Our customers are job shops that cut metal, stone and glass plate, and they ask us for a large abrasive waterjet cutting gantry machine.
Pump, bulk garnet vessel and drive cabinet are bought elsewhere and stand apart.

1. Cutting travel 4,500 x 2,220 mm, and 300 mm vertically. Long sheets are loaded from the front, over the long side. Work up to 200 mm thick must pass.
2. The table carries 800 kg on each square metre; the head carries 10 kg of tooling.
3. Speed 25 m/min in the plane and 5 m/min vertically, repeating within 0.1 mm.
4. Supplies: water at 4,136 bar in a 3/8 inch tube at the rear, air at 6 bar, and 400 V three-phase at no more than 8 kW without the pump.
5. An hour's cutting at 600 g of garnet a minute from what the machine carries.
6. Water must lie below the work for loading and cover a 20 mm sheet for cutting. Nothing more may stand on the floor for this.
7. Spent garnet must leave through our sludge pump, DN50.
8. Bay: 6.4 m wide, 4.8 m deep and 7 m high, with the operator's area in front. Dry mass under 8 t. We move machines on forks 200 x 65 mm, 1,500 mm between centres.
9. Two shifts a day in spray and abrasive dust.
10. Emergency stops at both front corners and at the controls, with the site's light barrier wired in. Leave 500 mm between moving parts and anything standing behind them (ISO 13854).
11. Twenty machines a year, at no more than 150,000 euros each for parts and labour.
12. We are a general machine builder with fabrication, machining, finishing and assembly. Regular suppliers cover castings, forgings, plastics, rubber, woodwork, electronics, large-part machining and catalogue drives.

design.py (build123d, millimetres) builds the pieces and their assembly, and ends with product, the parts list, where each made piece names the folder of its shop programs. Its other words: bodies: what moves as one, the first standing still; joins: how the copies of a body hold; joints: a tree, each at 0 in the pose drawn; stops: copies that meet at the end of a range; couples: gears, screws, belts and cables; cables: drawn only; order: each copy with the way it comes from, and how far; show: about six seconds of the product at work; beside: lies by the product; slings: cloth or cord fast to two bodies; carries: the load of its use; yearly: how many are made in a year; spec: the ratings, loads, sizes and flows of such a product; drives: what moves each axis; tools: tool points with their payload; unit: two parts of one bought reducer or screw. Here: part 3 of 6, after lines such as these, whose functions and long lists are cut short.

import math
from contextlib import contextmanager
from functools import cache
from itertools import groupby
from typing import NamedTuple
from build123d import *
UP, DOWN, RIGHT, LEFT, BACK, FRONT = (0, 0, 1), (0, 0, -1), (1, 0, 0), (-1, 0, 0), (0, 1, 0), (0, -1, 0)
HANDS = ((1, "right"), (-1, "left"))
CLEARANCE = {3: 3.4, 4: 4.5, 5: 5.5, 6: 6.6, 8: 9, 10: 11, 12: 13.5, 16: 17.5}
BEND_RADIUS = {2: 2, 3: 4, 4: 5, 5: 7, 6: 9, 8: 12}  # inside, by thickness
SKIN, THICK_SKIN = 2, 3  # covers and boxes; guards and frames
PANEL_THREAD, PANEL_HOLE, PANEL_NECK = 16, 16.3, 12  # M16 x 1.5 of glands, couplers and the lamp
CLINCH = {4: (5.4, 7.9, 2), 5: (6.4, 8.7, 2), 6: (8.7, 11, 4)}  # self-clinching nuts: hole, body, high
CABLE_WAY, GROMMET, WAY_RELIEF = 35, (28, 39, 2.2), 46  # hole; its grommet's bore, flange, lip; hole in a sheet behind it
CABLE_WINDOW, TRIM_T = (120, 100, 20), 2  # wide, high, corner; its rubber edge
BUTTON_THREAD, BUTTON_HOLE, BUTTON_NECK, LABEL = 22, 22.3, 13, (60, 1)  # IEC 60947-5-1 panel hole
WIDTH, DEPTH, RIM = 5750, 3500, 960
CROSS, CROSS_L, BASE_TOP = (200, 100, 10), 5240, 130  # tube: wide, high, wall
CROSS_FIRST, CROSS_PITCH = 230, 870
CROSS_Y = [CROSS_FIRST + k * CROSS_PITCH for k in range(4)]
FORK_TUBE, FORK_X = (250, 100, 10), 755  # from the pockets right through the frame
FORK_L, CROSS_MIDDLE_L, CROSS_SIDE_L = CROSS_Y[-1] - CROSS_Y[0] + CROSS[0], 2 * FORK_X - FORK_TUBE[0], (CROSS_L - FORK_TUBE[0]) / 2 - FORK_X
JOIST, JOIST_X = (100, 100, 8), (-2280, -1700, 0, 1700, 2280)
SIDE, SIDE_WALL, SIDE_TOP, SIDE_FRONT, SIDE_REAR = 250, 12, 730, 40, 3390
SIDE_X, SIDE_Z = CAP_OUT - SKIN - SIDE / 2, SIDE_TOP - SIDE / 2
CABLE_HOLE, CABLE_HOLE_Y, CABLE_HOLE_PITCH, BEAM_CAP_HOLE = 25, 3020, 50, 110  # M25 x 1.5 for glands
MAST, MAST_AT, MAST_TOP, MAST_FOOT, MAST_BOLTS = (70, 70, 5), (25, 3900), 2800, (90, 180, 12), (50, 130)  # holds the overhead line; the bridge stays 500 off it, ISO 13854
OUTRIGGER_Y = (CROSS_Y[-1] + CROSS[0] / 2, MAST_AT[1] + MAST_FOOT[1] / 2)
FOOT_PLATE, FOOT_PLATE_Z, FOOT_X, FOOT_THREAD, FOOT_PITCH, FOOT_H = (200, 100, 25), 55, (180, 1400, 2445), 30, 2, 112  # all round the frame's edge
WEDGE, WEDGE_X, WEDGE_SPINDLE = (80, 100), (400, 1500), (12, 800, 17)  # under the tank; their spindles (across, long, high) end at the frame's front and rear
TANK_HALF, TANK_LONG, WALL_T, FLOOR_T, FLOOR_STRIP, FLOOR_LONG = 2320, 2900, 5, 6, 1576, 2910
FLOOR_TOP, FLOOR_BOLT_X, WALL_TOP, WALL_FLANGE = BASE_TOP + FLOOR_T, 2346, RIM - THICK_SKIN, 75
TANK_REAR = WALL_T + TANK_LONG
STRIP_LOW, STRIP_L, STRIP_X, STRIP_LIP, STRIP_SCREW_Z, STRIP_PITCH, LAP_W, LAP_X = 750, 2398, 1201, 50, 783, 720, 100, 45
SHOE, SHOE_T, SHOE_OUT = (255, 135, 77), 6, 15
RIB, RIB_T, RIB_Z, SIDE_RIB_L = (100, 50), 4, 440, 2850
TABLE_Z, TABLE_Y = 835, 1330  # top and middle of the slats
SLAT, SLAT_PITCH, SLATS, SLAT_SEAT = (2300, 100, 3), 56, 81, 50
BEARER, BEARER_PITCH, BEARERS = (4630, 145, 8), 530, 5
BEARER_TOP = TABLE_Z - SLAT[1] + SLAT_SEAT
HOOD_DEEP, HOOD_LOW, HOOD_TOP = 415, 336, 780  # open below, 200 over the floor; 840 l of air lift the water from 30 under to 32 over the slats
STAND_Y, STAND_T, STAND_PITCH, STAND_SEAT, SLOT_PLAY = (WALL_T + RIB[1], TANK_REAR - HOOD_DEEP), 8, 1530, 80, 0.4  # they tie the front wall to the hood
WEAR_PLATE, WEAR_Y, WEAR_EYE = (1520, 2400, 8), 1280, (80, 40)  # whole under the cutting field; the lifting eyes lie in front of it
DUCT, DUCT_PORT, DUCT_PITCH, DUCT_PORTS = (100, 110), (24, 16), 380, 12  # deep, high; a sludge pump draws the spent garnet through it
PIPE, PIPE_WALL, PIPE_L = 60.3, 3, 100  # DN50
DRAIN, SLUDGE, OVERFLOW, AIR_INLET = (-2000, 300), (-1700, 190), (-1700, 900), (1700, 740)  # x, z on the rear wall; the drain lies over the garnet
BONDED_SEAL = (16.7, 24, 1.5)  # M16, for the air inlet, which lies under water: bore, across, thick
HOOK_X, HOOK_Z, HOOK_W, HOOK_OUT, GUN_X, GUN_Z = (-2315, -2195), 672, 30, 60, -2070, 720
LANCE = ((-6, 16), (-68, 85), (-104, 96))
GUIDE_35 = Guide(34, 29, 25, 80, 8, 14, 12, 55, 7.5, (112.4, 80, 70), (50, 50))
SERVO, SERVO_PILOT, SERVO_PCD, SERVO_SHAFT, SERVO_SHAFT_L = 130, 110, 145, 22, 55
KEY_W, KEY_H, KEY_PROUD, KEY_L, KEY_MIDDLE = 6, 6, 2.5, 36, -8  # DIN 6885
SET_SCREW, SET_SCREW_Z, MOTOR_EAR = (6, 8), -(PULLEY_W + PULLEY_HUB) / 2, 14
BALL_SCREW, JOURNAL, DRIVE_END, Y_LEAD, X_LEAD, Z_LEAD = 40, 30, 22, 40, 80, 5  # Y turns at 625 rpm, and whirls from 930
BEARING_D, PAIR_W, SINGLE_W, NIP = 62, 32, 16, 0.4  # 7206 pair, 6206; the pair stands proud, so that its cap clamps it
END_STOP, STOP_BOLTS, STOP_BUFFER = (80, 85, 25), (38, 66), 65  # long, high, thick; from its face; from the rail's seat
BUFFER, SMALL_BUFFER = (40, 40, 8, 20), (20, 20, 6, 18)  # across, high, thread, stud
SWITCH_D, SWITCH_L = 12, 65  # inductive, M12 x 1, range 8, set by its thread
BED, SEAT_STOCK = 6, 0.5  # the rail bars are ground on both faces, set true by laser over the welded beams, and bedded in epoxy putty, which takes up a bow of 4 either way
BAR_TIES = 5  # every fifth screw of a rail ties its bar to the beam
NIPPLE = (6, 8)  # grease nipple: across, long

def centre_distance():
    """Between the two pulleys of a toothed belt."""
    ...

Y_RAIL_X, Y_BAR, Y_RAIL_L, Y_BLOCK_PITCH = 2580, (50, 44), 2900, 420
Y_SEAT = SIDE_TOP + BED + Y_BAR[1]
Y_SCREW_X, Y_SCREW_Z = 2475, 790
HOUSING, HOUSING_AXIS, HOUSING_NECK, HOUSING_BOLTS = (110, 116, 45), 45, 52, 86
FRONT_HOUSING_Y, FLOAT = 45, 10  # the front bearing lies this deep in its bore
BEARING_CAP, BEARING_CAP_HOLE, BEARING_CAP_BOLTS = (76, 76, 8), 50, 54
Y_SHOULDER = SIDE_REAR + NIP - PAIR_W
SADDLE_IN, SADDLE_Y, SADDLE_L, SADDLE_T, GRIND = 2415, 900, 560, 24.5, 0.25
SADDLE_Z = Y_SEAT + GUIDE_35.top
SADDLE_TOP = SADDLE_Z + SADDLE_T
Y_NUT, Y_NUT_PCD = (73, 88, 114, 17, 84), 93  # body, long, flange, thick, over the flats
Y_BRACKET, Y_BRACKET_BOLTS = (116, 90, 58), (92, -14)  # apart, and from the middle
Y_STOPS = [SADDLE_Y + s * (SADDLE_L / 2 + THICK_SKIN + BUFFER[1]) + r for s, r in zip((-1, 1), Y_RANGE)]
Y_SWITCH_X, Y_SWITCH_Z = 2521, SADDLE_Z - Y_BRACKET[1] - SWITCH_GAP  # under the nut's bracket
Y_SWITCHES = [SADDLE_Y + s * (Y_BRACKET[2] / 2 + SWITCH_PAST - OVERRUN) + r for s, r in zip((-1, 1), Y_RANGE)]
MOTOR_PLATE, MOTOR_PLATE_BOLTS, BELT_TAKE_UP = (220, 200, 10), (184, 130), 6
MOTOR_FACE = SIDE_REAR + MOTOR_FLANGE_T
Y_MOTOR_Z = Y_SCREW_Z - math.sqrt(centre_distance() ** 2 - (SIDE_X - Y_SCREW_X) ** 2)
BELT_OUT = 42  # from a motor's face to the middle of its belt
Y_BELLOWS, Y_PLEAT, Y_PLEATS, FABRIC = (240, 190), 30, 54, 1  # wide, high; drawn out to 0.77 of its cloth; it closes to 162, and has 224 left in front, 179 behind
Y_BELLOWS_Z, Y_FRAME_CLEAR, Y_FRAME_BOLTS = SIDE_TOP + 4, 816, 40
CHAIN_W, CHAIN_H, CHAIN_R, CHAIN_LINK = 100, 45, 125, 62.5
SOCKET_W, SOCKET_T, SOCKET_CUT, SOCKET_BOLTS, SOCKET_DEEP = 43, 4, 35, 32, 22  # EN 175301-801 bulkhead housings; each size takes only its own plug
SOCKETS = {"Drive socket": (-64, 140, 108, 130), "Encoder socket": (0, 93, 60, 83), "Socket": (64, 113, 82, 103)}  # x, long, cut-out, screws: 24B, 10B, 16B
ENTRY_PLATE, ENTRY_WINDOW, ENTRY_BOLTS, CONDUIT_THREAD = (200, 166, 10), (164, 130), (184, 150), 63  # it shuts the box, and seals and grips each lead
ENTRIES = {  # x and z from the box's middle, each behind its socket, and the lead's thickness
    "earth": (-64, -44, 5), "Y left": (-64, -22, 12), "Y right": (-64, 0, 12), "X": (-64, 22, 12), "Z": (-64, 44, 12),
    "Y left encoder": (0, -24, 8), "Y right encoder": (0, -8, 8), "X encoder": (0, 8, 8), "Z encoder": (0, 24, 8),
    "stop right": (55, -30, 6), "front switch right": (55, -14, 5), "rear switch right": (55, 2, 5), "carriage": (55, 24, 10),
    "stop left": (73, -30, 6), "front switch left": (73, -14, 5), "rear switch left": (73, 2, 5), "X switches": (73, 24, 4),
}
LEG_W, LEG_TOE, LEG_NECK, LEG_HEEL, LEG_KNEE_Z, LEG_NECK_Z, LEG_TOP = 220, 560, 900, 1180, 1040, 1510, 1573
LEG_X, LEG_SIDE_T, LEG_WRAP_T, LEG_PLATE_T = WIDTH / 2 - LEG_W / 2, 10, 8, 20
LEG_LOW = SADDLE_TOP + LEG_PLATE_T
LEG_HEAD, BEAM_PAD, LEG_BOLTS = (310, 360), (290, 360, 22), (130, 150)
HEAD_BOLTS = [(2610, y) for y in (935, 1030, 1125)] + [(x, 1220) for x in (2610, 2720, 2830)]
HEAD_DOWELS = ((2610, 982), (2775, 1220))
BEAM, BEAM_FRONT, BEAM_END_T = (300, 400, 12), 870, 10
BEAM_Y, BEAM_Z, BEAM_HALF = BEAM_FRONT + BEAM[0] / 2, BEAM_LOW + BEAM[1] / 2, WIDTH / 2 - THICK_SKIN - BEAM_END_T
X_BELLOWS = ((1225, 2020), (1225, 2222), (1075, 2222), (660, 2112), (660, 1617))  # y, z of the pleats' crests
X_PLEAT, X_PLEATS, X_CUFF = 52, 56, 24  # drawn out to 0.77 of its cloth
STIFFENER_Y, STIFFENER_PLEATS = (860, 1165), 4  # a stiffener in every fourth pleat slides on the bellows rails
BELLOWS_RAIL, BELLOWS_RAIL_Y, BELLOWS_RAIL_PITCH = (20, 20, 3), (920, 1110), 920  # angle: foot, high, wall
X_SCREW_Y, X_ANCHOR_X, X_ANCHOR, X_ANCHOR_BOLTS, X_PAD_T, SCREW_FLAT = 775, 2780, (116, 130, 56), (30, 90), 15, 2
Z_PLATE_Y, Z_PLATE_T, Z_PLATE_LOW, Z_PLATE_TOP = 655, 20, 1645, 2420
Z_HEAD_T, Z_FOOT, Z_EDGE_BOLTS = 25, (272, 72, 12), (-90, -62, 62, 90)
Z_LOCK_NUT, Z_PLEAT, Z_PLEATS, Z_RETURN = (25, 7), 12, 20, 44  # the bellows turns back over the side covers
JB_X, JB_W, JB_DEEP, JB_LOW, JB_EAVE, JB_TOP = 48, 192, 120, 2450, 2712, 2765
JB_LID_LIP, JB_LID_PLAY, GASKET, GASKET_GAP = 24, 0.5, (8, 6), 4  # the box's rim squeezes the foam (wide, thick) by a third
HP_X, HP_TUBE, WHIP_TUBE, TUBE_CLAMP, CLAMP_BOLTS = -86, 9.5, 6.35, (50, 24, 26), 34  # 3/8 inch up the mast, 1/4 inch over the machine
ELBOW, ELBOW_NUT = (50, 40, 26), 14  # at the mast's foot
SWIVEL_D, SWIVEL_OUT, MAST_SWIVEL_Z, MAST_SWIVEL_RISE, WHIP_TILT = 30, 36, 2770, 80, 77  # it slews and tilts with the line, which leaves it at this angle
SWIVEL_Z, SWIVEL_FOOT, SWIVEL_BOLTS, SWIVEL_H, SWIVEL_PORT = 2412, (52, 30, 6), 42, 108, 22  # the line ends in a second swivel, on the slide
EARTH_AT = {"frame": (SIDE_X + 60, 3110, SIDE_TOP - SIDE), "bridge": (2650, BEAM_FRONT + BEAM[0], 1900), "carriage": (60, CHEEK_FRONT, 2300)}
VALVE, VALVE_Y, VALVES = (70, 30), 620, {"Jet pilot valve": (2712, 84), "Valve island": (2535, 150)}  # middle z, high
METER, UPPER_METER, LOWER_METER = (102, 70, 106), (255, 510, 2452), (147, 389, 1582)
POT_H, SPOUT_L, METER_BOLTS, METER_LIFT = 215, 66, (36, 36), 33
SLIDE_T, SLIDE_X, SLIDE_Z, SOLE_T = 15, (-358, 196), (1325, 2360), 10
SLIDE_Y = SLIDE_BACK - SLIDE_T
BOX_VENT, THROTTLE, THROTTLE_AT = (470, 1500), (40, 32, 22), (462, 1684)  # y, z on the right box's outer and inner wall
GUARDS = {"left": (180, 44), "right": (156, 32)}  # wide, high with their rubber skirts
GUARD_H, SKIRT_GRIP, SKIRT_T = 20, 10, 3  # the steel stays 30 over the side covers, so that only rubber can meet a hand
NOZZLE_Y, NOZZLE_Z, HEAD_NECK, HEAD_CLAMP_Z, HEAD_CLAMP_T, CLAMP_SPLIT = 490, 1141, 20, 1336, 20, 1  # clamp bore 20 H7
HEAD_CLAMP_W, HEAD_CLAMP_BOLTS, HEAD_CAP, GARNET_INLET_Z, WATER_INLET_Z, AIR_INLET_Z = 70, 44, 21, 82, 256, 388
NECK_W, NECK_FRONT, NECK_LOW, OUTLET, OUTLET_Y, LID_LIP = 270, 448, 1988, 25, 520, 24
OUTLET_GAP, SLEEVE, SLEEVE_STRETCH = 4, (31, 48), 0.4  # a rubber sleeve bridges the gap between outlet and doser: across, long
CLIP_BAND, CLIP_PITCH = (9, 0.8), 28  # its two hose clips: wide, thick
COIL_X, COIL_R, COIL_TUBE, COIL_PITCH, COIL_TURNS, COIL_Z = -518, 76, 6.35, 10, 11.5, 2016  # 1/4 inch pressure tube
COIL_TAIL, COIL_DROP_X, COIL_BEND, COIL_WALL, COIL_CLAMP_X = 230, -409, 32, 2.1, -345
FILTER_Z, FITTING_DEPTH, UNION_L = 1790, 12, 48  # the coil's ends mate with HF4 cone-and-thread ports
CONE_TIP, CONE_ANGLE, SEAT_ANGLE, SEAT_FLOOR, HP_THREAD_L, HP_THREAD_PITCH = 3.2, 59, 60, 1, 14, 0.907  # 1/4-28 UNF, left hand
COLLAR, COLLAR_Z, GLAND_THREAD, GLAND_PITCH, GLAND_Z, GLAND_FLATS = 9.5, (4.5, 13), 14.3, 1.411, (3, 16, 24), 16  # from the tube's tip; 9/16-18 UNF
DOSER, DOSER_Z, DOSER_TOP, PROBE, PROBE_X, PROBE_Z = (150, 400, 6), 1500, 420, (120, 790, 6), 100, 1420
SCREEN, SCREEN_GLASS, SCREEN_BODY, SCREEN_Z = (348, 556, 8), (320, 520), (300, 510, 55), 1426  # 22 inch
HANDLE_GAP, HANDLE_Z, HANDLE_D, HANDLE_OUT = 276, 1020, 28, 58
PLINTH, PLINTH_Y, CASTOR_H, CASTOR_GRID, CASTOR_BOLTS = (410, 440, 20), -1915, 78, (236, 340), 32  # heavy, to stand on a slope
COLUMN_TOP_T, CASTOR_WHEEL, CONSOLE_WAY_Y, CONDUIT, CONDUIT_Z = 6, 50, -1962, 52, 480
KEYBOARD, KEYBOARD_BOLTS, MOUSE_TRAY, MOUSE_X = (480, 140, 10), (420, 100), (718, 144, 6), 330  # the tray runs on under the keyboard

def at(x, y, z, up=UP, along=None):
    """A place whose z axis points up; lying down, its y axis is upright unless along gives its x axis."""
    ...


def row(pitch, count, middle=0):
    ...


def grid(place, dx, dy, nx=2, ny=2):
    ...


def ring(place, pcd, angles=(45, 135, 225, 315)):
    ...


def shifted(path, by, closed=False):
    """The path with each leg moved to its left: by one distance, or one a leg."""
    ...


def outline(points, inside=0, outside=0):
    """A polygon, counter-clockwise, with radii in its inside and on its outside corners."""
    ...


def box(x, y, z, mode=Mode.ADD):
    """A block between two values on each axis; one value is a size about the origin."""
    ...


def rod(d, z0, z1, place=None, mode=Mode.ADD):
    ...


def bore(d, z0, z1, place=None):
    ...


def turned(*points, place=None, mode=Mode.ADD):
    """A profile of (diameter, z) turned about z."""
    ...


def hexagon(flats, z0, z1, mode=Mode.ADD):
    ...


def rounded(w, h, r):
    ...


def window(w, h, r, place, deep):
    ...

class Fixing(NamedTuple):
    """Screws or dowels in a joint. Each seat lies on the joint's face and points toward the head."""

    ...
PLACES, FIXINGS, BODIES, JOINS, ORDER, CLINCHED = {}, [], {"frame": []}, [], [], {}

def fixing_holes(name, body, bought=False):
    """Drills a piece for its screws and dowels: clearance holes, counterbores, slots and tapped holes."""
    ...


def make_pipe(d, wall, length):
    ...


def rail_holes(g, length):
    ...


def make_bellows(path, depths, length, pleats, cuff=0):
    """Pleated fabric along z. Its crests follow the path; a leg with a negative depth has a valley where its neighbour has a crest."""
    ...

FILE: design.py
def make_bridge_bellows(side):
    (near, far), path = bridge_bellows(side), [(y - BEAM_Y, z - BEAM_Z) for y, z in X_BELLOWS]
    (_, roof), ridge, eave = shifted(path, X_PLEAT - 4)[1:4]
    front, back, low = STIFFENER_Y[0] - BEAM_Y, STIFFENER_Y[1] - BEAM_Y, BEAM[1] / 2 + BELLOWS_RAIL[1]
    slope = (ridge[1] - eave[1]) / (ridge[0] - eave[0])
    stiffener = outline([(front, low), (back, low), (back, roof), ridge, (front, ridge[1] - slope * (ridge[0] - front))])
    with BuildPart() as bellows:
        add(make_bellows(path, (X_PLEAT, -X_PLEAT, -X_PLEAT, X_PLEAT), far - near, X_PLEATS, X_CUFF))
        places = row((far - near - 2 * X_CUFF) / X_PLEATS * STIFFENER_PLEATS, X_PLEATS // STIFFENER_PLEATS)
        extrude([(Pos(0, 0, z) * stiffener).face() for z in places], amount=FABRIC / 2, both=True, clean=False)
    return bellows.part


def make_side_bellows(ends):
    half, high = Y_BELLOWS[0] / 2, Y_BELLOWS[1]
    return make_bellows([(half, 0), (half, high), (-half, high), (-half, 0)], (Y_PLEAT, -Y_PLEAT, Y_PLEAT), ends[1] - ends[0], Y_PLEATS)


def make_lift_bellows():
    half = Z_FOOT[0] / 2 + Z_PLEAT + FABRIC + 1
    return make_bellows([(-half, Z_RETURN), (-half, 0), (half, 0), (half, Z_RETURN)], (-Z_PLEAT, Z_PLEAT, -Z_PLEAT), Z_PLATE_TOP - SLIDE_Z[1], Z_PLEATS)


def make_chain(name, runs):
    """An energy chain as it lies at this place of the axis: lower run on y = 0, bend toward -x, upper run."""
    middle = CHAIN_R + CHAIN_H / 2
    pins = [Vector(k * CHAIN_LINK, middle - CHAIN_R) for k in range(runs[0], 0, -1)]
    pins += [Vector(-CHAIN_R * math.sin(math.radians(a)), middle - CHAIN_R * math.cos(math.radians(a))) for a in range(0, 181, 30)]
    pins += [Vector(k * CHAIN_LINK, middle + CHAIN_R) for k in range(1, runs[1] + 1)]
    links = [Location((a + b) / 2, math.degrees(math.atan2((b - a).Y, (b - a).X))) for a, b in zip(pins, pins[1:])]
    with BuildPart() as chain:
        for k in (0, 1):  # outer and inner side plates in turn
            with BuildSketch(*[Plane.XY.offset(z) for z in (CHAIN_W / 2 - 4 - 4 * k, 4 * k - CHAIN_W / 2)]):
                with Locations(*links[k::2]):
                    SlotCenterToCenter(CHAIN_LINK - 3, CHAIN_H - 2 * k)
            extrude(amount=4)
        with BuildSketch():  # cross bars
            with Locations(*links), GridLocations(0, CHAIN_H - 7, 1, 2):
                Rectangle(14, 4)
        extrude(amount=CHAIN_W / 2 - 2, both=True)
        box((runs[0] * CHAIN_LINK - 20, runs[0] * CHAIN_LINK + 20), (0, 6), CHAIN_W)  # the fixed end's foot
        fixing_holes(name, chain, bought=True)
    return chain.part


def make_chain_end(name):
    with BuildPart() as end:
        box(70, (-40, 0), CHAIN_W + 9)
        box(70, (-40, -4.7), CHAIN_W + 0.6, Mode.SUBTRACT)
        fixing_holes(name, end, bought=True)
    return end.part


# The cutting head, from the tip of its focusing tube up.


def make_focusing_tube():
    with BuildPart() as tube:
        turned((1.02, 0), (4, 0), (7.62, 5), (7.62, 53), (11, 53), (11, 56), (7.62, 56), (7.62, 76.2), (5, 76.2), (1.02, 66))
    return tube.part


def make_splash_shield():
    with BuildPart() as shield:
        turned((7.62, 18), (40, 8), (46, 8), (46, 13), (18, 26), (18, 34), (7.62, 34))
    return shield.part


def make_nozzle_nut():
    with BuildPart() as nut:
        hexagon(24, 46, 68)
        turned((0, 46), (7.62, 46), (7.62, 53), (11, 53), (11, 56), (16, 56), (16, 68), (0, 68), mode=Mode.SUBTRACT)
    return nut.part


def make_mixing_chamber():
    with BuildPart() as chamber:
        turned((7.62, 56), (16, 56), (16, 68), (32, 68), (32, 108), (16, 108), (16, 94), (9.5, 94), (9.5, 88), (6, 88), (6, 76.2), (7.62, 76.2))
        for way in (LEFT, FRONT, RIGHT):  # two for garnet, one for suction
            rod(10, 12, 30, at(0, 0, GARNET_INLET_Z, way))
            bore(4, 0, 30, at(0, 0, GARNET_INLET_Z, way))
    return chamber.part


def make_orifice():
    with BuildPart() as orifice:
        turned((2, 88), (9.5, 88), (9.5, 94), (0.35, 94), (0.35, 93), (2, 91))
    return orifice.part


def make_nozzle_tube():
    with BuildPart() as tube:
        turned((3, 94), (16, 94), (16, 178), (HEAD_NECK, 180), (HEAD_NECK, 210), (26, 210), (26, 230), (16, 230), (16, 242), (3, 242))
    return tube.part


def make_jet_valve():
    with BuildPart() as valve:
        extrude(Plane.XY.offset(230) * rounded(62, 48, 4), amount=42)
        rod(14, 0, 44, at(0, 0, WATER_INLET_Z, LEFT))
        turned((0, 230), (16, 230), (16, 242), (6, 242), (6, 262), (24, 262), (24, 272), (0, 272), mode=Mode.SUBTRACT)
        bore(2.1, 0, 44, at(0, 0, WATER_INLET_Z, LEFT))
    return valve.part


def make_valve_actuator():
    """A spring shuts it when the air is off; its needle is drawn open, as part of the actuator"""
    with BuildPart() as actuator:
        turned((0, 243), (3.5, 247), (3.5, 262), (24, 262), (24, 272), (68, 272), (76, 278), (76, 328), (72, 332), (24, 332), (24, 362), (12, 362), (12, AIR_INLET_Z), (0, AIR_INLET_Z))
    return actuator.part


def make_doser():
    """On its back plate at z = 0, upright along y: storage chamber, shutter housing, funnel, flow sensor."""
    axis = at(0, 0, SLIDE_Y - OUTLET_Y, BACK, RIGHT)
    with BuildPart() as doser:
        extrude(Pos(0, DOSER[1] / 2) * rounded(*DOSER[:2], 6), amount=DOSER[2])
        for y in (170, 330):
            box(60, (y, y + 16), (0, SLIDE_Y - OUTLET_Y))
        turned((0, 10), (12, 10), (12, 60), (24, 60), (24, 110), (70, 160), (70, 200), (44, 200), (44, 350), (OUTLET, 370), (OUTLET, DOSER_TOP), (0, DOSER_TOP), place=axis)
        turned((0, 10), (6, 10), (6, 112), (60, 164), (60, 176), (5, 176), (5, 182), (36, 200), (36, 350), (19, 370), (19, DOSER_TOP), (0, DOSER_TOP), place=axis, mode=Mode.SUBTRACT)
        box((10, 54), (62, 122), (50, 104))
        fixing_holes("Doser", doser, bought=True)
    return doser.part


def make_doser_motor():
    with BuildPart() as motor:
        for x in (-1, 1):  # shutter motor and shut-off solenoid
            box((x * 30, x * 68), (206, 326), (DOSER[2], 70))
        box(60, (206, 326), (DOSER[2], 30))
        for y in row(20, 5, 266):  # cooling grooves
            box(140, (y - 3, y + 3), (60, 70), Mode.SUBTRACT)
    return motor.part


def make_outlet_sleeve():
    d, long = SLEEVE
    with BuildPart() as sleeve:
        rod(d, -long / 2, long / 2)
        Hole((OUTLET - SLEEVE_STRETCH) / 2)
    return sleeve.part


def make_hose_clip():
    wide, t = CLIP_BAND
    with BuildPart() as clip:
        rod(SLEEVE[0] + 2 * t, -wide / 2, wide / 2)
        rod(8, -10, 10, at(0, -SLEEVE[0] / 2 - 4, 0, RIGHT))  # its worm
        Hole(SLEEVE[0] / 2)
    return clip.part


def make_probe():
    axis = at(0, 0, SLIDE_Y - OUTLET_Y, BACK, RIGHT)
    with BuildPart() as probe:
        extrude(Pos(0, PROBE[1] / 2) * rounded(*PROBE[:2], 6), amount=PROBE[2])
        for y in (20, 560):
            box(70, (y, y + 24), (0, SLIDE_Y - OUTLET_Y + 28))
        rod(40, 20, 584, axis)
        rod(12, 1292 - PROBE_Z, 20, axis)
        rod(20, 1292 - PROBE_Z, 1300 - PROBE_Z, axis)
        fixing_holes("Probe", probe, bought=True)
    return probe.part


def make_probe_valves():
    with BuildPart() as valves:
        for y in row(34, 4, 700):
            box((0, 52), (y - 15, y + 15), (20, 80))
        box((0, 52), (634, 766), (PROBE[2], 20))
    return valves.part


def make_probe_throttle():
    """It sets how fast the probe goes down."""
    with BuildPart() as throttle:
        extrude(rounded(*THROTTLE[:2], 3), amount=THROTTLE[2])
        rod(12, THROTTLE[2], THROTTLE[2] + 10)
        bore(6, -THROTTLE[1], THROTTLE[1], at(0, 0, THROTTLE[2] / 2, BACK))
        fixing_holes("Probe throttle", throttle, bought=True)
    return throttle.part


def make_meter(name):
    """The body of a garnet metering unit; its sight glass looks along -y."""
    wide, deep, high = METER
    with BuildPart() as meter:
        extrude(Plane.XZ * rounded(wide, high, 5), amount=deep / 2, both=True)
        bore(72, deep / 2 - 6, deep / 2, at(0, 0, 0, FRONT))
        for place in grid(at(0, -deep / 2, 0, FRONT), wide - 20, high - 20):
            rod(9, 0, 3, place)
        Hole(5)
        fixing_holes(name, meter, bought=True)
    return meter.part


def make_meter_glass():
    with BuildPart() as glass:
        turned((0, -6), (72, -6), (72, 3), (64, 6), (20, 6), (16, 10), (0, 10), place=at(0, -METER[1] / 2, 0, FRONT))
    return glass.part


def make_meter_spout():
    with BuildPart() as spout:
        turned((10, -SPOUT_L), (18, -SPOUT_L), (30, 16 - SPOUT_L), (30, 0), (10, 0), place=Pos(0, 0, -METER[2] / 2))
    return spout.part


def make_meter_pot(wide, high):
    top = METER[2] / 2
    with BuildPart() as pot:
        extrude(Plane.XY.offset(top) * rounded(wide, METER[1], 8), amount=high)
        extrude(Plane.XY.offset(top + 4) * rounded(wide - 8, METER[1] - 8, 4), amount=high - 8, mode=Mode.SUBTRACT)
        bore(10, top, top + 4)
        if high == POT_H:  # inlet from the bulk vessel
            turned((12, -4), (26, -4), (26, 44), (18, 50), (18, 76), (12, 76), place=Pos(-26, 0, top + high))
        bore(12, top + high - 4, top + high, Pos(-26 * (high == POT_H), 0))
    return pot.part


def make_pot_sensor():
    with BuildPart() as sensor:
        turned((0, 0), (22, 0), (22, 14), (16, 18), (22, 24), (22, 44), (0, 44), place=Pos(14, 0, METER[2] / 2 + POT_H))
    return sensor.part


def make_pot_drive():
    with BuildPart() as drive:
        extrude(Plane.YZ.offset(-METER[0] / 2) * Pos(0, 150) * rounded(56, 72, 6), amount=-50)
    return drive.part


def make_valve(name):
    high = VALVES[name][1]
    with BuildPart() as valve:
        extrude(rounded(VALVE[0], high, 4), amount=VALVE[1])
        for y in row(high / 3, 2):
            box(VALVE[0], (y - 1, y + 1), (VALVE[1] - 3, VALVE[1]), Mode.SUBTRACT)
        fixing_holes(name, valve, bought=True)
    return valve.part


def make_tube_clamp(name, d, high=TUBE_CLAMP[2]):
    with BuildPart() as clamp:
        extrude(rounded(*TUBE_CLAMP[:2], 8), amount=high)
        bore(d, -TUBE_CLAMP[1], TUBE_CLAMP[1], at(0, 0, high / 2, BACK))
        fixing_holes(name, clamp, bought=True)
    return clamp.part


def pressure_port(mouth):
    """An HF4 port from its bore up to its mouth, as (diameter, z): the seat bears on the rim of the tube's cone."""
    tip, flare = mouth - FITTING_DEPTH, 2 * math.tan(math.radians(SEAT_ANGLE / 2))
    bore_d = COIL_TUBE - 2 * COIL_WALL
    return [(bore_d, tip - (CONE_TIP - bore_d) / flare), (CONE_TIP + flare * SEAT_FLOOR, tip + SEAT_FLOOR), (GLAND_THREAD, tip + SEAT_FLOOR), (GLAND_THREAD, mouth)]


def make_filter():
    port = pressure_port(0)
    way = port[0][0]
    with BuildPart() as body:
        turned((way, -180), (14, -180), (14, -130), (22, -130), (22, -117), (30, -113), (30, -12), (24, -6), (24, 0), *port[::-1], (way, -30), (12, -30), (12, -100), (way, -100))
    return body.part

def make_pressure_union():
    """The tube's cone seats at z = 0."""
    port = pressure_port(FITTING_DEPTH)
    with BuildPart() as union:
        hexagon(22, FITTING_DEPTH - UNION_L, FITTING_DEPTH)
        turned((0, -UNION_L), (port[0][0], -UNION_L), *port, (0, FITTING_DEPTH), mode=Mode.SUBTRACT)
    return union.part


def make_tube_collar():
    with BuildPart() as collar:
        rod(COLLAR, *COLLAR_Z)
        Hole(COIL_TUBE / 2)
    return collar.part


def make_gland_nut():
    """It bears on the collar, and so presses the cone into its seat."""
    low, neck, top = GLAND_Z
    with BuildPart() as gland:
        rod(GLAND_THREAD, low, neck)
        hexagon(GLAND_FLATS, neck, top)
        bore(COLLAR + 0.2, low, COLLAR_Z[1])
        Hole(COIL_TUBE / 2 + 0.1)
    return gland.part


def make_panel_fitting(*profile, inside=0):
    """Anything held in a panel by an M16 nut; the profile is what stands out, as (diameter, z)."""
    with BuildPart() as fitting:
        turned((inside, -PANEL_NECK), (PANEL_THREAD, -PANEL_NECK), (PANEL_THREAD, 0), *profile, (inside, profile[-1][1]))
    return fitting.part


def make_bonded_seal():
    """Steel ring and rubber lip are drawn as one, tightened"""
    inside, across, thick = BONDED_SEAL
    return make_pipe(across, (across - inside) / 2, thick)


def make_grommet(t):
    inside, flange, lip = GROMMET
    with BuildPart() as grommet:
        turned((inside, -t - lip), (flange - 2, -t - lip), (flange, -t), (CABLE_WAY, -t), (CABLE_WAY, 0), (flange, 0), (flange - 2, lip), (inside, lip))
    return grommet.part


def make_lid_gasket():
    wide, high = JB_W - 2 * SKIN, JB_EAVE - JB_LOW - 2 * SKIN
    with BuildPart() as gasket:
        box(wide, high, (0, GASKET[1]))
        chamfer(gasket.edges().group_by(Axis.Z)[0], BEND_RADIUS[SKIN])
        window(wide - 2 * GASKET[0], high - 2 * GASKET[0], 2, Pos(), GASKET[1])
    return gasket.part


def make_edge_trim():
    wide, high, corner = CABLE_WINDOW
    with BuildPart() as trim:
        extrude(rounded(wide + 10, high + 10, corner + 5), amount=TRIM_T)
        extrude(rounded(wide, high, corner), amount=-9)
        window(wide - 2 * TRIM_T, high - 2 * TRIM_T, corner - TRIM_T, Pos(), 10)
    return trim.part


def make_skirt(hand):
    """On the edge of a guard, whose back lies at y = 0."""
    (long, high), jaw = GUARDS[hand], (SKIN + SKIRT_T) / 2
    right = [(SKIRT_T / 2, -high), (SKIRT_T / 2, -GUARD_H - 4), (jaw, -GUARD_H - 2), (jaw, SKIRT_GRIP - GUARD_H), (SKIN / 2, SKIRT_GRIP - GUARD_H), (SKIN / 2, -GUARD_H)]
    with BuildPart() as skirt:
        extrude(outline(right + [(-x, y) for x, y in right[::-1]]), amount=long / 2, both=True)
    return skirt.part


def make_beam_gland():
    with BuildPart() as gland:
        turned((19, -11), (CABLE_HOLE, -11), (CABLE_HOLE, 0), (33, 0), (33, 6), (25, 6), (25, 11), (32, 11), (32, 23), (24, 29), (19, 29))
    return gland.part


def make_clinch_nut(d):
    hole, body, high = CLINCH[d]
    with BuildPart() as nut:
        turned((d, -0.9), (hole, -0.9), (hole, 0), (body, 0), (body, high), (d, high))
    return nut.part


def make_earth_lug():
    with BuildPart() as lug:
        extrude(Pos(6, 0) * rounded(24, 12, 5), amount=1)
        Hole(CLEARANCE[6] / 2)
    return lug.part


def make_elbow():
    """On its back at z = 0; one port looks along y and one along z."""
    wide, long, high = ELBOW
    upright = at(0, 0, high / 2, BACK)
    with BuildPart() as elbow:
        extrude(rounded(wide, long, 2), amount=high)
        hexagon(16, high, high + ELBOW_NUT)
        rod(18, long / 2, long / 2 + ELBOW_NUT, upright)
        bore(HP_TUBE / 3, high / 2 - 2, high + ELBOW_NUT)
        bore(HP_TUBE / 4, 0, long / 2 + ELBOW_NUT, upright)
        fixing_holes("Pressure elbow", elbow, bought=True)
    return elbow.part


def make_mast_swivel():
    """On its back at z = 0, upright along y. Its slewing and tilting parts are drawn as one with its foot"""
    (wide, long, high), tilt = ELBOW, math.radians(WHIP_TILT)
    upright, outlet = at(0, 0, high / 2, BACK), at(0, MAST_SWIVEL_RISE, high / 2, (0, math.sin(tilt), -math.cos(tilt)), RIGHT)
    with BuildPart() as swivel:
        extrude(Pos(0, 7) * rounded(wide, long + 14, 2), amount=high)
        rod(18, -long / 2 - ELBOW_NUT, 0, upright)
        rod(SWIVEL_D, long / 2 + 12, MAST_SWIVEL_RISE, upright)
        rod(SWIVEL_D + 4, -30, 30, at(0, MAST_SWIVEL_RISE, high / 2, RIGHT))
        rod(GLAND_FLATS, 0, SWIVEL_OUT, outlet)
        bore(HP_TUBE / 3, -long, MAST_SWIVEL_RISE + 2, upright)
        bore(WHIP_TUBE / 3, 0, SWIVEL_OUT, outlet)
        fixing_holes("Mast swivel", swivel, bought=True)
    return swivel.part


def make_head_swivel():
    """Its spindle, which turns with the line, is drawn as one with its body"""
    outlet = at(0, 0, SWIVEL_PORT, (1, -1, 0))
    with BuildPart() as swivel:
        extrude(rounded(*SWIVEL_FOOT[:2], 4), amount=SWIVEL_FOOT[2])
        turned((0, 0), (SWIVEL_D - 1, 0), (SWIVEL_D - 1, SWIVEL_H - 34), (18, SWIVEL_H - 30), (18, SWIVEL_H - 10), (0, SWIVEL_H - 10))
        hexagon(GLAND_FLATS, SWIVEL_H - 10, SWIVEL_H)
        rod(GLAND_FLATS, 0, SWIVEL_OUT - 8, outlet)
        bore(WHIP_TUBE / 2, SWIVEL_PORT - 2, SWIVEL_H)
        bore(WHIP_TUBE / 3, 0, SWIVEL_OUT, outlet)
        fixing_holes("Head swivel", swivel, bought=True)
    return swivel.part


def make_gland():
    return make_panel_fitting((22, 0), (22, 5), (16, 5), (16, 10), (21, 10), (21, 20), (15, 25), inside=10)


def make_purge_restrictor():
    with BuildPart() as restrictor:
        add(make_gland())
        turned((0.3, -2), (10, -2), (10, 0), (0.3, 0))
    return restrictor.part


def make_button(*profile):
    with BuildPart() as button:
        turned((0, -BUTTON_NECK), (BUTTON_THREAD, -BUTTON_NECK), (BUTTON_THREAD, 0), *profile, (0, profile[-1][1]))
    return button.part


def make_stop_button():
    return make_button((29, 0), (29, 11), (18, 11), (18, 20), (38, 20), (40, 22), (40, 30), (34, 36), (20, 39))


def make_push_button():
    return make_button((30, 0), (30, 9), (28, 11), (23, 11), (23, 14), (20, 15))


def make_contact_block():
    with BuildPart() as block:
        rod(29, 0, 16)
        box(20, 30, (16, 45))
        bore(BUTTON_THREAD, 0, 15)
    return block.part


def make_socket(name):
    _, long, cut, _ = SOCKETS[name]
    with BuildPart() as socket:
        extrude(rounded(SOCKET_W, long, 4), amount=SOCKET_T)
        extrude(rounded(SOCKET_W, cut + 12, 4), amount=28)
        window(SOCKET_CUT + 2, cut + 6, 2, Pos(0, 0, 28), 16)
        extrude(rounded(SOCKET_CUT - 1, cut - 2, 2), amount=-SOCKET_DEEP)
        box((SOCKET_CUT / 2 - 2, SOCKET_CUT / 2 + 1), (cut / 4, cut / 4 + 4), (12, 26))  # keys the plug
        fixing_holes(name, socket, bought=True)
    return socket.part


def make_entry_plate():
    with BuildPart() as plate:
        extrude(rounded(*ENTRY_PLATE[:2], 6), amount=ENTRY_PLATE[2])
        for x, z, d in ENTRIES.values():
            bore(d + 0.5, 0, ENTRY_PLATE[2], Pos(-x, z))
        fixing_holes("Entry plate", plate, bought=True)
    return plate.part


def make_conduit_gland():
    with BuildPart() as gland:
        turned((CONDUIT + 1, -14), (CONDUIT_THREAD, -14), (CONDUIT_THREAD, 0), (74, 0), (74, 12), (68, 16), (68, 44), (CONDUIT + 1, 44))
    return gland.part


def make_drain_valve():
    with BuildPart() as valve:
        turned((PIPE - 2 * PIPE_WALL, 0), (PIPE, 0), (PIPE, 30), (96, 45), (96, 105), (PIPE, 120), (PIPE, 150), (PIPE - 2 * PIPE_WALL, 150))
        rod(18, 40, 76, at(0, 0, 75, BACK))
        box((-20, 170), (76, 82), (63, 87))
    return valve.part


def make_blow_gun():
    """It hangs by the eye in its head."""
    with BuildPart() as gun:
        extrude(outline([(-26, -44), (4, -50), (6, -130), (32, -130), (36, -44), (52, -10), (40, 10), (-4, 34), (-24, 16)], 4, 4), amount=12, both=True)
        window(HOOK_W + 2, 36, 0.5, Pos(0, -18), 12)
        extrude(outline([(-24, -44), (-26, -36), (-62, -104), (-56, -106)]), amount=7, both=True)  # lever
        bore(8, 0, 30, Plane(LANCE[0], z_dir=Vector(LANCE[1]) - Vector(LANCE[0])).location)
    return gun.part


def make_gun_lance():
    with BuildPart() as lance:
        with BuildLine() as path:
            FilletPolyline(*LANCE, radius=30)
        with BuildSketch(Plane(path.wire() @ 0, z_dir=path.wire() % 0)):
            Circle(4)
        sweep()
    return lance.part


def make_screen():
    with BuildPart() as screen:
        extrude(rounded(*SCREEN[:2], 8), amount=SCREEN[2])
        extrude(rounded(*SCREEN_BODY[:2], 4), amount=-SCREEN_BODY[2])
        window(SCREEN_GLASS[0] + 3, SCREEN_GLASS[1] + 3, 7.5, Pos(0, 0, SCREEN[2]), 2)  # the glass is bedded in silicone
        fixing_holes("Screen", screen, bought=True)
    return screen.part


def make_screen_glass():
    with BuildPart() as glass:
        extrude(Plane.XY.offset(SCREEN[2] - 2) * rounded(*SCREEN_GLASS, 6), amount=2)
    return glass.part


def make_handle():
    half = HANDLE_GAP / 2
    with BuildPart() as handle:
        with BuildLine(Plane.XZ):
            FilletPolyline((-half, 0), (-half, HANDLE_OUT), (half, HANDLE_OUT), (half, 0), radius=HANDLE_OUT - 14)
        with BuildSketch(), Locations((-half, 0)):
            Circle(HANDLE_D / 2)
        sweep()
        fixing_holes("Handle", handle, bought=True)
    return handle.part


def make_keyboard():
    wide, deep, high = KEYBOARD
    with BuildPart() as keyboard:
        extrude(rounded(wide, deep, 6), amount=high - 2)
        with BuildSketch(Plane.XY.offset(high - 2)), GridLocations(19, 19, 21, 6):
            Rectangle(16, 16)
        extrude(amount=2)
        fixing_holes("Keyboard", keyboard, bought=True)
    return keyboard.part


def make_mouse():
    with BuildPart() as mouse:
        with BuildSketch():
            SlotOverall(104, 64, rotation=90)
        extrude(amount=32)
        fillet(mouse.edges().group_by(Axis.Z)[-1], 24)
    return mouse.part


def make_castor():
    wheel = Pos(0, 18, CASTOR_WHEEL / 2 - CASTOR_H) * Rot(0, 90, 0)
    with BuildPart() as castor:
        extrude(rounded(50, 50, 5), amount=-7)
        rod(34, -14, -7)
        for x in (-17, 14):
            extrude(Plane.YZ.offset(x) * outline([(8, -60), (28, -60), (14, -12), (-14, -12)]), amount=3)
        rod(8, -16, 16, wheel)
        rod(CASTOR_WHEEL, -12, 12, wheel)
        fixing_holes("Castor", castor, bought=True)
    return castor.part


def make_console_plug():
    with BuildPart() as plug:
        extrude(rounded(44, 84, 5), amount=5)
        extrude(rounded(40, 54, 6), amount=44)
        turned((0, 27), (20, 27), (20, 50), (12, 100), (0, 100), place=at(0, 0, 26, FRONT))
        fixing_holes("Console plug", plug, bought=True)
    return plug.part


# ======== Layout, in the order of assembly

BENCH = {"body": "frame", "steps": ORDER}


def lay(name, places, body=None):
    """Gives a piece one place or several, and returns the names of these copies."""
    places, before = places if isinstance(places, list) else [places], len(PLACES.setdefault(name, []))
    PLACES[name] += places
    copies = [f"{name}-{before + k + 1}" for k in range(len(places))]
    BODIES.setdefault(body or BENCH["body"], []).extend(copies)
    return copies


def step(copies, *moves):
    """Moves lead from the place outward: a way, a distance, a way, a distance."""
    path = [[round(v * far, 3) for v in way] for way, far in zip(moves[::2], moves[1::2])]
    BENCH["steps"].append({"put": copies} | ({"path": path} if len(path) > 1 else {"from": list(moves[0]), "travel": moves[1]} if path else {}))


def join(kind, copies, others):
    """Shares the shorter list out evenly over the longer one."""
    count = max(len(copies), len(others))
    JOINS.extend([copies[k * len(copies) // count], others[k * len(others) // count], kind] for k in range(count))


def put(name, places, *moves, body=None, **joins):
    copies = lay(name, places, body)
    step(copies, *moves)
    for kind, others in joins.items():
        join(kind, copies, others)
    return copies


def unit(names, place, *moves, bodies=None):
    """The parts of one bought unit, which share their origin and go in together."""
    copies = [lay(name, place, body)[0] for name, body in zip(names, bodies or [None] * len(names))]
    step(copies, *moves)
    return copies


def every(name):
    return [f"{name}-{k + 1}" for k in range(len(PLACES[name]))]


@contextmanager
def bench(name, *moves):
    """What is built aside and then goes in as one."""
    outer, BENCH["steps"] = BENCH["steps"], []
    yield
    outer.append({"group": name, "steps": BENCH["steps"]})
    BENCH["steps"] = outer
    step([f"@{name}"], *moves)


def way_of(place):
    return tuple(round(v, 4) + 0 for v in Plane(place).z_dir)


def against(way):
    return tuple(-v for v in way)


def screw(d, length, grip, seats, through, into, button=False, sink=0, slot=(), sheet=0, coarse=False):
    """All that go into the moving axes are set with thread-locking compound."""
    FIXINGS.append(Fixing(d, length, grip, seats, through if isinstance(through, tuple) else (through,), into, sink, slot, sheet=sheet, coarse=coarse))
    for seat in seats if sheet else ():
        owner = min(zip(every(into), PLACES[into]), key=lambda pair: (pair[1].position - seat.position).length)[0]
        nut = lay(f"Clinch nut M{d}", seat * at(0, 0, -sheet, DOWN))
        join("press", nut, [owner])
        CLINCHED.setdefault(owner, {}).setdefault(against(way_of(seat)), []).extend(nut)
    for way, alike in groupby(sorted(seats, key=way_of), way_of):
        put(f"{'Button' if button else 'Cap'} screw M{d}x{length}", [seat * Pos(0, 0, grip) for seat in alike], way, length + sink + 5)


def with_clinch_nuts(steps):
    """A sheet gets its nuts on the press, before it goes in."""
    whole = []
    for one in steps:
        owner = one.get("put", [""])[0]
        nuts = [{"put": copies, "from": list(way), "travel": 8} for way, copies in CLINCHED.get(owner, {}).items()]
        if "group" in one:
            whole.append(one | {"steps": with_clinch_nuts(one["steps"])})
        elif nuts and len(one) > 1:
            whole += [{"group": f"{owner} with nuts", "steps": [{"put": [owner]}, *nuts]}, one | {"put": [f"@{owner} with nuts"]}]
        else:
            whole += [one, *nuts]
    return whole


def dowel(name, d, length, grip, seats, through, into, room, *moves, **joins):
    FIXINGS.append(Fixing(d, length, grip, seats, (through,), into, room, dowel=True))
    return put(name, [seat * Pos(0, 0, grip - length) for seat in seats], *(moves or (way_of(seats[0]), length + 10)), **joins)


def in_panel(name, places, t, nut="Panel nut"):
    """Goes through a sheet of thickness t, with its nut behind."""
    way = way_of(places[0])
    put(name, places, way, 60)
    put(nut, [place * at(0, 0, -t, DOWN) for place in places], against(way), 20)


def emergency_stop(place, t):
    put("Stop label", place, way_of(place), 30)
    in_panel("Stop button", [place * Pos(0, 0, LABEL[1])], t + LABEL[1], "Contact block")


def buffer(name, size, place, into):
    FIXINGS.append(Fixing(size[2], size[3], 0, [place], (), into))
    put(name, place, way_of(place), size[3] + 5)


def limit_switch(place, out, t, into):
    """Screwed through a wall of thickness t until its face stands so far out, and locked by its nut."""
    FIXINGS.append(Fixing(SWITCH_D, t, 0, [place], (), into))
    put("Limit switch", place * Pos(0, 0, out), way_of(place), SWITCH_L)
    put("Switch nut", place, way_of(place), out + 5)


def end_stop(face, bar):
    """On a rail's bar, beyond the rail. The face looks along the rail; its y points away from the bar."""
    up = face * at(0, 0, 0, BACK)
    put("End stop", face * at(0, 0, 0, LEFT, UP), way_of(up), 120)
    screw(12, 100, END_STOP[1], [face * at(0, 0, -back, BACK) for back in STOP_BOLTS], "End stop", bar)
    buffer("Buffer", BUFFER, face * Pos(0, STOP_BUFFER), "End stop")


def earth(way, into):
    """A lug on bare metal, under a screw of its own."""
    place = at(*EARTH_AT[BENCH["body"]], way)
    put("Earth lug", place, way, 20)
    screw(6, 12, 1, [place], (), into)


def edge_trim(place, sheet):
    put("Edge trim", place, way_of(place), 20, glue=sheet)


def guide(axis, g, length, place, bolt, into, blocks, body, bar=0, bar_middles=(0,)):
    """A rail screwed down, and its blocks run on from its start. On bars, some screws go on through bar and bed into the beam."""
    along, through, under = tuple(round(v) for v in Plane(place).x_dir), (f"{axis} rail bar", f"{axis} rail bed") if bar else (), bar and bar + BED
    holes = rail_holes(g, length)
    ties = holes[(len(holes) - 1) % BAR_TIES // 2 :: BAR_TIES] if bar else holes
    if bar:
        bed = put(through[1], place * Pos(0, 0, BED / 2 - under), way_of(place), 100)
        join("glue", bed, every(into))
        put(through[0], [place * Pos(x, 0, -bar / 2) * Rot(0, 0, 180 * (x < 0)) for x in bar_middles], way_of(place), 100, glue=bed)
    put(f"{axis} rail", place, way_of(place), 100)
    screw(g.thread, bolt, g.height - g.sink + under, [place * Pos(x, 0, -under) for x in ties], through, into)
    if bar:
        screw(g.thread, 30, g.height - g.sink, [place * Pos(x, 0) for x in holes if x not in ties], (), through[0])
    for x in sorted(blocks, reverse=True):
        put(f"{axis} block", place * Pos(x, 0), against(along), length / 2 + x + g.block[0] / 2 + NIPPLE[1] + 2, way_of(place), 200, body=body)
    return [seat for x in blocks for seat in grid(place * Pos(x, 0, g.top), *g.holes)]


def keyed_pulley(name, place, shaft, body):
    radial = place * at(shaft / 2 + KEY_PROUD, 0, 0, RIGHT, UP)
    put("Key", radial * Pos(KEY_MIDDLE, 0), way_of(radial), 20, body=body)
    put(name, place, way_of(place), 60, body=body)
    put("Set screw M6x8", radial * Pos(SET_SCREW_Z, 0, SET_SCREW[1]), way_of(radial), 15, body=body)


def lay_frame():
    low, half_way, beside = BASE_TOP - CROSS[1] / 2, (SIDE_FRONT + SIDE_REAR) / 2, (CROSS[0] + FOOT_PLATE[1]) / 2
    tubes = put("Fork tube", at(FORK_X, sum(CROSS_Y) / 4, low, BACK))
    members = {0: put("Cross middle", [at(0, y, low, RIGHT) for y in CROSS_Y], UP, 200, weld=tubes)}
    tubes = tubes + put("Fork tube", at(-FORK_X, sum(CROSS_Y) / 4, low, BACK), UP, 200, weld=members[0])
    for (side, _), tube in zip(HANDS, tubes):
        members[side] = put("Cross member", [at(side * (CROSS_L - CROSS_SIDE_L) / 2, y, low, (side, 0, 0)) for y in CROSS_Y], UP, 200, weld=[tube])

    def members_at(x):
        return members[round(math.copysign(abs(x) > FORK_X, x))]

    for x in JOIST_X:
        join("weld", put("Joist", [at(x, y - CROSS_PITCH / 2, low, BACK) for y in CROSS_Y[1:]], UP, 200, weld=members_at(x)[:-1]), members_at(x)[1:])
    outrigger = put("Outrigger", at(MAST_AT[0], sum(OUTRIGGER_Y) / 2, low, BACK), UP, 200, weld=members[0][-1:])
    feet, wedges = [(MAST_AT[0], OUTRIGGER_Y[1] + FOOT_PLATE[1] / 2)], []
    put("Foot plate", at(*feet[0], FOOT_PLATE_Z), UP, 200, weld=outrigger)
    for k, (y, out) in enumerate(zip(CROSS_Y, (-1, -1, 1, 1))):
        inner = 0 < k < len(CROSS_Y) - 1
        for x in [s * u for u in FOOT_X[-inner:] for s, _ in HANDS]:
            feet.append((x, y + out * beside))
            put("Foot plate", at(*feet[-1], FOOT_PLATE_Z), UP, 200, weld=members_at(x)[k : k + 1])
        for x in [s * u for u in WEDGE_X for s, _ in HANDS if inner]:
            wedges.append(at(x, y + out * beside, 0, UP, (-out, 0, 0)))
            put("Wedge plate", wedges[-1] * Pos(0, 0, FOOT_PLATE_Z), UP, 200, weld=members_at(x)[k : k + 1])
    for side, hand in HANDS:
        posts = put("Post", [at(side * SIDE_X, y, (BASE_TOP + SIDE_TOP - SIDE) / 2) for y in CROSS_Y], UP, 400, weld=members[side])
        beam = put(f"Side beam {hand}", at(side * SIDE_X, half_way, SIDE_Z, BACK), UP, 300, weld=posts)
        put("Beam cap", at(side * SIDE_X, SIDE_FRONT, SIDE_Z, FRONT), FRONT, 100, weld=beam)
        put("Motor flange", at(side * SIDE_X, SIDE_REAR, SIDE_Z, BACK), BACK, 100, weld=beam)
        put("Bearing pad", [at(side * Y_SCREW_X, y, SIDE_TOP) for y in (FRONT_HOUSING_Y + HOUSING[2] / 2, SIDE_REAR - HOUSING[2] / 2)], UP, 100, weld=beam)
    put("Foot", [at(x, y, 0) for x, y in feet], DOWN, 150)
    put("Foot nut", [at(x, y, FOOT_PLATE_Z + FOOT_PLATE[2]) for x, y in feet], UP, 60)
    put("Levelling wedge", wedges, DOWN, 150)
    screw(12, 40, FOOT_PLATE[2], [place * Pos(u, 0, FOOT_PLATE_Z) for place in wedges for u in row(50, 2)], "Wedge plate", "Levelling wedge")


def lay_tank():
    BENCH["body"] = "frame"
    floor_y, wall_y, outside = WALL_T + FLOOR_LONG / 2, WALL_T + TANK_LONG / 2, TANK_REAR + WALL_T
    middle = put("Floor middle", at(0, floor_y, BASE_TOP + FLOOR_T / 2), UP, 900)
    floors = put("Floor side", [at(s * FLOOR_STRIP, floor_y, BASE_TOP + FLOOR_T / 2, (0, 0, s), (s, 0, 0)) for s, _ in HANDS], UP, 900, weld=middle)
    screw(10, 16, FLOOR_T, [at(s * FLOOR_BOLT_X, y, BASE_TOP) for s, _ in HANDS for y in CROSS_Y], "Floor side", "Cross member")
    put("Fork pocket", [at(s * FORK_X, SHOE[1] / 2 - SHOE_OUT, BASE_TOP, FRONT) for s, _ in HANDS], FRONT, 300, weld=middle)
    front = put("Front wall", at(0, WALL_T, 0, FRONT), FRONT, 200, weld=middle + floors)
    sides = put("Side wall", [at(s * TANK_HALF, wall_y, FLOOR_TOP, (0, -s, 0)) for s, _ in HANDS], UP, 900, weld=floors)
    rear = put("Rear wall", at(0, TANK_REAR, FLOOR_TOP, RIGHT), UP, 900, weld=middle + floors + sides)
    join("weld", front, sides)
    ribs = put("Long rib", [at(0, WALL_T, z, RIGHT) for z in (RIB_Z, STRIP_SCREW_Z)], BACK, 200, UP, 700, weld=front)  # welded all round: the upper one keeps the strips' screws dry
    for rib in ribs:
        join("weld", [rib], sides)
    put("Long rib", at(0, outside, RIB_Z, RIGHT), BACK, 900, weld=rear)
    put("Side rib", [at(s * (TANK_HALF + WALL_T), wall_y, RIB_Z, (0, -s, 0)) for s, _ in HANDS], BACK, DEPTH, weld=sides)
    stubs = put("Pipe stub", [at(x, outside, z, BACK) for x, z in (DRAIN, SLUDGE, OVERFLOW)], BACK, 200, weld=rear)
    put("Drain valve", [at(x, outside + PIPE_L, z, BACK) for x, z in (DRAIN, SLUDGE)], BACK, 200, weld=stubs[:2])
    inlet = at(AIR_INLET[0], outside, AIR_INLET[1], BACK)
    put("Bonded seal", inlet, BACK, 30)
    in_panel("Coupler", [inlet * Pos(0, 0, BONDED_SEAL[2])], WALL_T + BONDED_SEAL[2])
    put("Sludge duct", at(0, TANK_REAR, FLOOR_TOP + DUCT[1], LEFT), FRONT, 20, UP, 900, weld=rear + sides + middle + floors)
    hood = put("Air hood", at(0, TANK_REAR, HOOD_TOP, LEFT), FRONT, 20, UP, 900, weld=rear + sides)
    stands = put("Stand", [at(x, TABLE_Y, FLOOR_TOP, RIGHT) for x in row(STAND_PITCH, 4)], UP, 900)
    for tied in (ribs[:1], hood):  # they stand on the floor without a bead, so that the wear plates lie flat beside them
        join("weld", stands, tied)
    put("Hook", [at(x, 0, HOOK_Z, LEFT) for x in HOOK_X] + [at(GUN_X, 0, GUN_Z, LEFT)], FRONT, 100, weld=front)
    put("Wear plate", [at(x, WEAR_Y, FLOOR_TOP) for x in row(STAND_PITCH, 3)], UP, 900, rests=[floors[1], *middle, floors[0]])
    for bearer in put("Bearer", [at(0, y, BEARER_TOP, FRONT) for y in row(BEARER_PITCH, BEARERS, TABLE_Y)], UP, 400):
        join("rests", [bearer], every("Stand"))
    for slat in put("Slat", [at(x, TABLE_Y, TABLE_Z - SLAT[1] / 2, RIGHT) for x in row(SLAT_PITCH, SLATS)], UP, 300):
        join("rests", [slat], every("Bearer")[:: BEARERS - 1])
    strips = put("Splash strip", [at(s * STRIP_X, 0, RIM, RIGHT) for s, _ in HANDS], FRONT, 200)
    screw(6, 12, SKIN, [at(x, 0, STRIP_SCREW_Z, FRONT) for s, _ in HANDS for x in row(STRIP_PITCH, 4, s * STRIP_X)], "Splash strip", "Front wall", button=True, sheet=WALL_T)
    put("Strip lap", at(LAP_X, -SKIN, RIM, RIGHT), FRONT, 200, weld=strips[1:])


def side_frame(side, y, way, into):
    """The end frame of a bellows, on a face at y that looks along way."""
    place = at(side * SIDE_X, y + way[1] * THICK_SKIN / 2, Y_BELLOWS_Z, (0, -side, 0))
    put("Side frame", place, UP, 300)
    screw(5, 12, THICK_SKIN, [at(side * x, y, SADDLE_Z + SADDLE_T / 2, way) for x in row(Y_FRAME_BOLTS, 2, Y_SCREW_X)], "Side frame", into, button=True)


def lay_y_axis(side, hand):
    x, turning, rotor_body = side * Y_SCREW_X, f"Y screw {hand}", f"Y rotor {hand}"
    along = Vector(x - side * SIDE_X, 0, Y_SCREW_Z - Y_MOTOR_Z).normalized()  # from the motor to the screw
    rail_y, nut = sum(Y_STOPS) / 2, at(x, SADDLE_Y + Y_BRACKET[2] / 2, Y_SCREW_Z, BACK)
    BENCH["body"] = "frame"
    blocks = guide("Y", GUIDE_35, Y_RAIL_L, at(side * Y_RAIL_X, rail_y, Y_SEAT, UP, BACK), 80, f"Side beam {hand}", row(Y_BLOCK_PITCH, 2, SADDLE_Y - rail_y), "bridge", Y_BAR[1])

    def housing(mouth):
        put("Bearing housing", mouth, way_of(mouth), 200)
        screw(10, 130, HOUSING[1], [mouth * at(u, -HOUSING_AXIS, -HOUSING[2] / 2, BACK) for u in row(HOUSING_BOLTS, 2)], "Bearing housing", "Bearing pad")

    fixed, loose = at(x, SIDE_REAR, Y_SCREW_Z, BACK), at(x, FRONT_HOUSING_Y, Y_SCREW_Z, FRONT)
    housing(fixed)
    unit(("Thrust bearing outer", "Thrust bearing inner"), fixed * Pos(0, 0, NIP - PAIR_W), BACK, 80, bodies=(None, turning))
    put("Bearing cap", fixed * Pos(0, 0, NIP), BACK, 60)
    screw(6, 20, NIP + BEARING_CAP[2], grid(fixed, BEARING_CAP_BOLTS, BEARING_CAP_BOLTS), "Bearing cap", "Bearing housing")
    step(lay("Y screw", at(x, Y_SHOULDER, Y_SCREW_Z, BACK, along), turning) + lay("Y nut", nut, "bridge"), FRONT, 140, UP, 400)
    put("Lock nut M30", fixed * Pos(0, 0, NIP), BACK, 120, body=turning)
    BENCH["body"] = "bridge"
    put("Y nut bracket", nut, FRONT, 1100)
    screw(10, 35, Y_NUT[3], ring(nut, Y_NUT_PCD, (30, 150, 210, 330)), "Y nut", "Y nut bracket")
    BENCH["body"] = "frame"
    housing(loose)
    unit(("Support bearing outer", "Support bearing inner"), loose * Pos(0, 0, -FLOAT - SINGLE_W), FRONT, 80, bodies=(None, turning))
    put("Circlip", loose * Pos(0, 0, -FLOAT), FRONT, 60, body=turning, snap=every("Y screw")[-1:])

    face = at(side * SIDE_X, MOTOR_FACE, Y_MOTOR_Z, BACK)
    belt = at(side * SIDE_X, MOTOR_FACE + BELT_OUT, Y_MOTOR_Z, BACK, along)
    with bench(f"Y drive {hand}", BACK, 400):
        put("Y motor plate", face)
        step(lay("Y motor", face) + lay("Y motor rotor", belt * Pos(0, 0, -BELT_OUT), rotor_body), FRONT, 100)
        screw(8, 25, MOTOR_EAR, ring(face * Rot(180, 0, 0), SERVO_PCD), "Y motor", "Y motor plate")
        keyed_pulley("Motor pulley", belt, SERVO_SHAFT, rotor_body)
    screw(10, 25, MOTOR_PLATE[2], grid(face, *MOTOR_PLATE_BOLTS), "Y motor plate", "Motor flange", slot=(0, BELT_TAKE_UP, 0))
    keyed_pulley("Y screw pulley", belt * Pos(centre_distance(), 0), DRIVE_END, turning)
    BENCH["steps"].append({"put": lay("Belt", belt), "in_place": "wound"})  # an endless belt that is slipped on with the motor raised in its slots
    for y, way in zip(Y_STOPS, (BACK, FRONT)):
        end_stop(at(side * Y_RAIL_X, y, Y_SEAT, way), "Y rail bar")
    for y in Y_SWITCHES:
        limit_switch(at(side * Y_SWITCH_X, y, SIDE_TOP), Y_SWITCH_Z - SIDE_TOP, SIDE_WALL, f"Side beam {hand}")
    put("Beam gland", [at(side * SIDE_X, y, SIDE_TOP - SIDE, DOWN) for y in row(CABLE_HOLE_PITCH, 3, CABLE_HOLE_Y)], DOWN, 30)
    side_frame(side, FRONT_HOUSING_Y + HOUSING[2], BACK, "Bearing housing")
    side_frame(side, SIDE_REAR - HOUSING[2], FRONT, "Bearing housing")

    BENCH["body"] = "bridge"
    put("Saddle", at(side * (SADDLE_IN + WIDTH / 2) / 2, SADDLE_Y, SADDLE_Z, UP, (side, 0, 0)), UP, 300)
    screw(8, 35, SADDLE_T, blocks, "Saddle", "Y block")
    screw(10, 40, SADDLE_T, [at(u, SADDLE_Y + Y_BRACKET_BOLTS[1], SADDLE_Z) for u in row(Y_BRACKET_BOLTS[0], 2, x)], "Saddle", "Y nut bracket")
    for s in (-1, 1):
        side_frame(side, SADDLE_Y + s * SADDLE_L / 2, (0, s, 0), "Saddle")


def lay_leg(side, hand):
    x, head_x, head_y = side * LEG_X, side * (WIDTH / 2 - LEG_HEAD[0] / 2), LEG_NECK + LEG_HEAD[1] / 2
    with bench(f"leg {hand}", UP, 300):
        foot = put("Leg foot", at(x, (LEG_TOE + LEG_HEEL) / 2, SADDLE_TOP))
        sides = put("Leg side", [at(u, LEG_HEEL, LEG_LOW, RIGHT) for u in row(LEG_W - LEG_SIDE_T, 2, x)], UP, 200, weld=foot)
        put("Leg front", at(x, LEG_HEEL, LEG_LOW, RIGHT), FRONT, 500, weld=sides + foot)
        put("Leg back", at(x, LEG_HEEL, LEG_LOW, FRONT), BACK, 200, weld=sides + foot)
        put("Leg head", at(head_x, head_y, LEG_TOP + LEG_PLATE_T / 2, (0, 0, side), BACK), UP, 200, weld=sides)
    screw(16, 45, SADDLE_T, grid(at(x, SADDLE_Y, SADDLE_TOP, DOWN), *LEG_BOLTS, 2, 4), "Saddle", "Leg foot")


def lay_bridge():
    BENCH["body"], top = "bridge", LEG_TOP + LEG_PLATE_T
    for side, hand in HANDS:
        lay_leg(side, hand)
    with bench("beam", UP, 600):
        beam = put("Bridge beam", at(0, BEAM_Y, BEAM_Z, RIGHT))
        put("Beam pad", [at(s * (BEAM_HALF - BEAM_PAD[0] / 2), LEG_NECK + BEAM_PAD[1] / 2, top + BEAM_PAD[2] / 2, (0, 0, s), BACK) for s, _ in HANDS], DOWN, 100, weld=beam)
        for side, _ in HANDS:
            put("Beam end", at(side * BEAM_HALF, BEAM_Y, BEAM_Z, (side, 0, 0)), (side, 0, 0), 100, weld=beam)
        put("Anchor pad", [at(s * X_ANCHOR_X, BEAM_FRONT, BEAM_Z, FRONT) for s, _ in HANDS], FRONT, 100, weld=beam)
    screw(16, 40, LEG_PLATE_T, [at(s * x, y, top, DOWN) for s, _ in HANDS for x, y in HEAD_BOLTS], "Leg head", "Beam pad")
    # The portal is squared within the play of its bolts; then the dowels' holes are reamed through both plates
    feet = [at(s * LEG_X, y, SADDLE_TOP, DOWN) for s, _ in HANDS for y in row(2 * LEG_BOLTS[1], 2, SADDLE_Y)]
    dowel("Dowel 12x40", 12, 40, LEG_PLATE_T, feet, "Saddle", "Leg foot", 6, press=every("Saddle"))
    dowel("Dowel 12x40", 12, 40, LEG_PLATE_T, [at(s * x, y, top, DOWN) for s, _ in HANDS for x, y in HEAD_DOWELS], "Leg head", "Beam pad", 6, DOWN, 70, BACK, DEPTH, press=every("Leg head"))
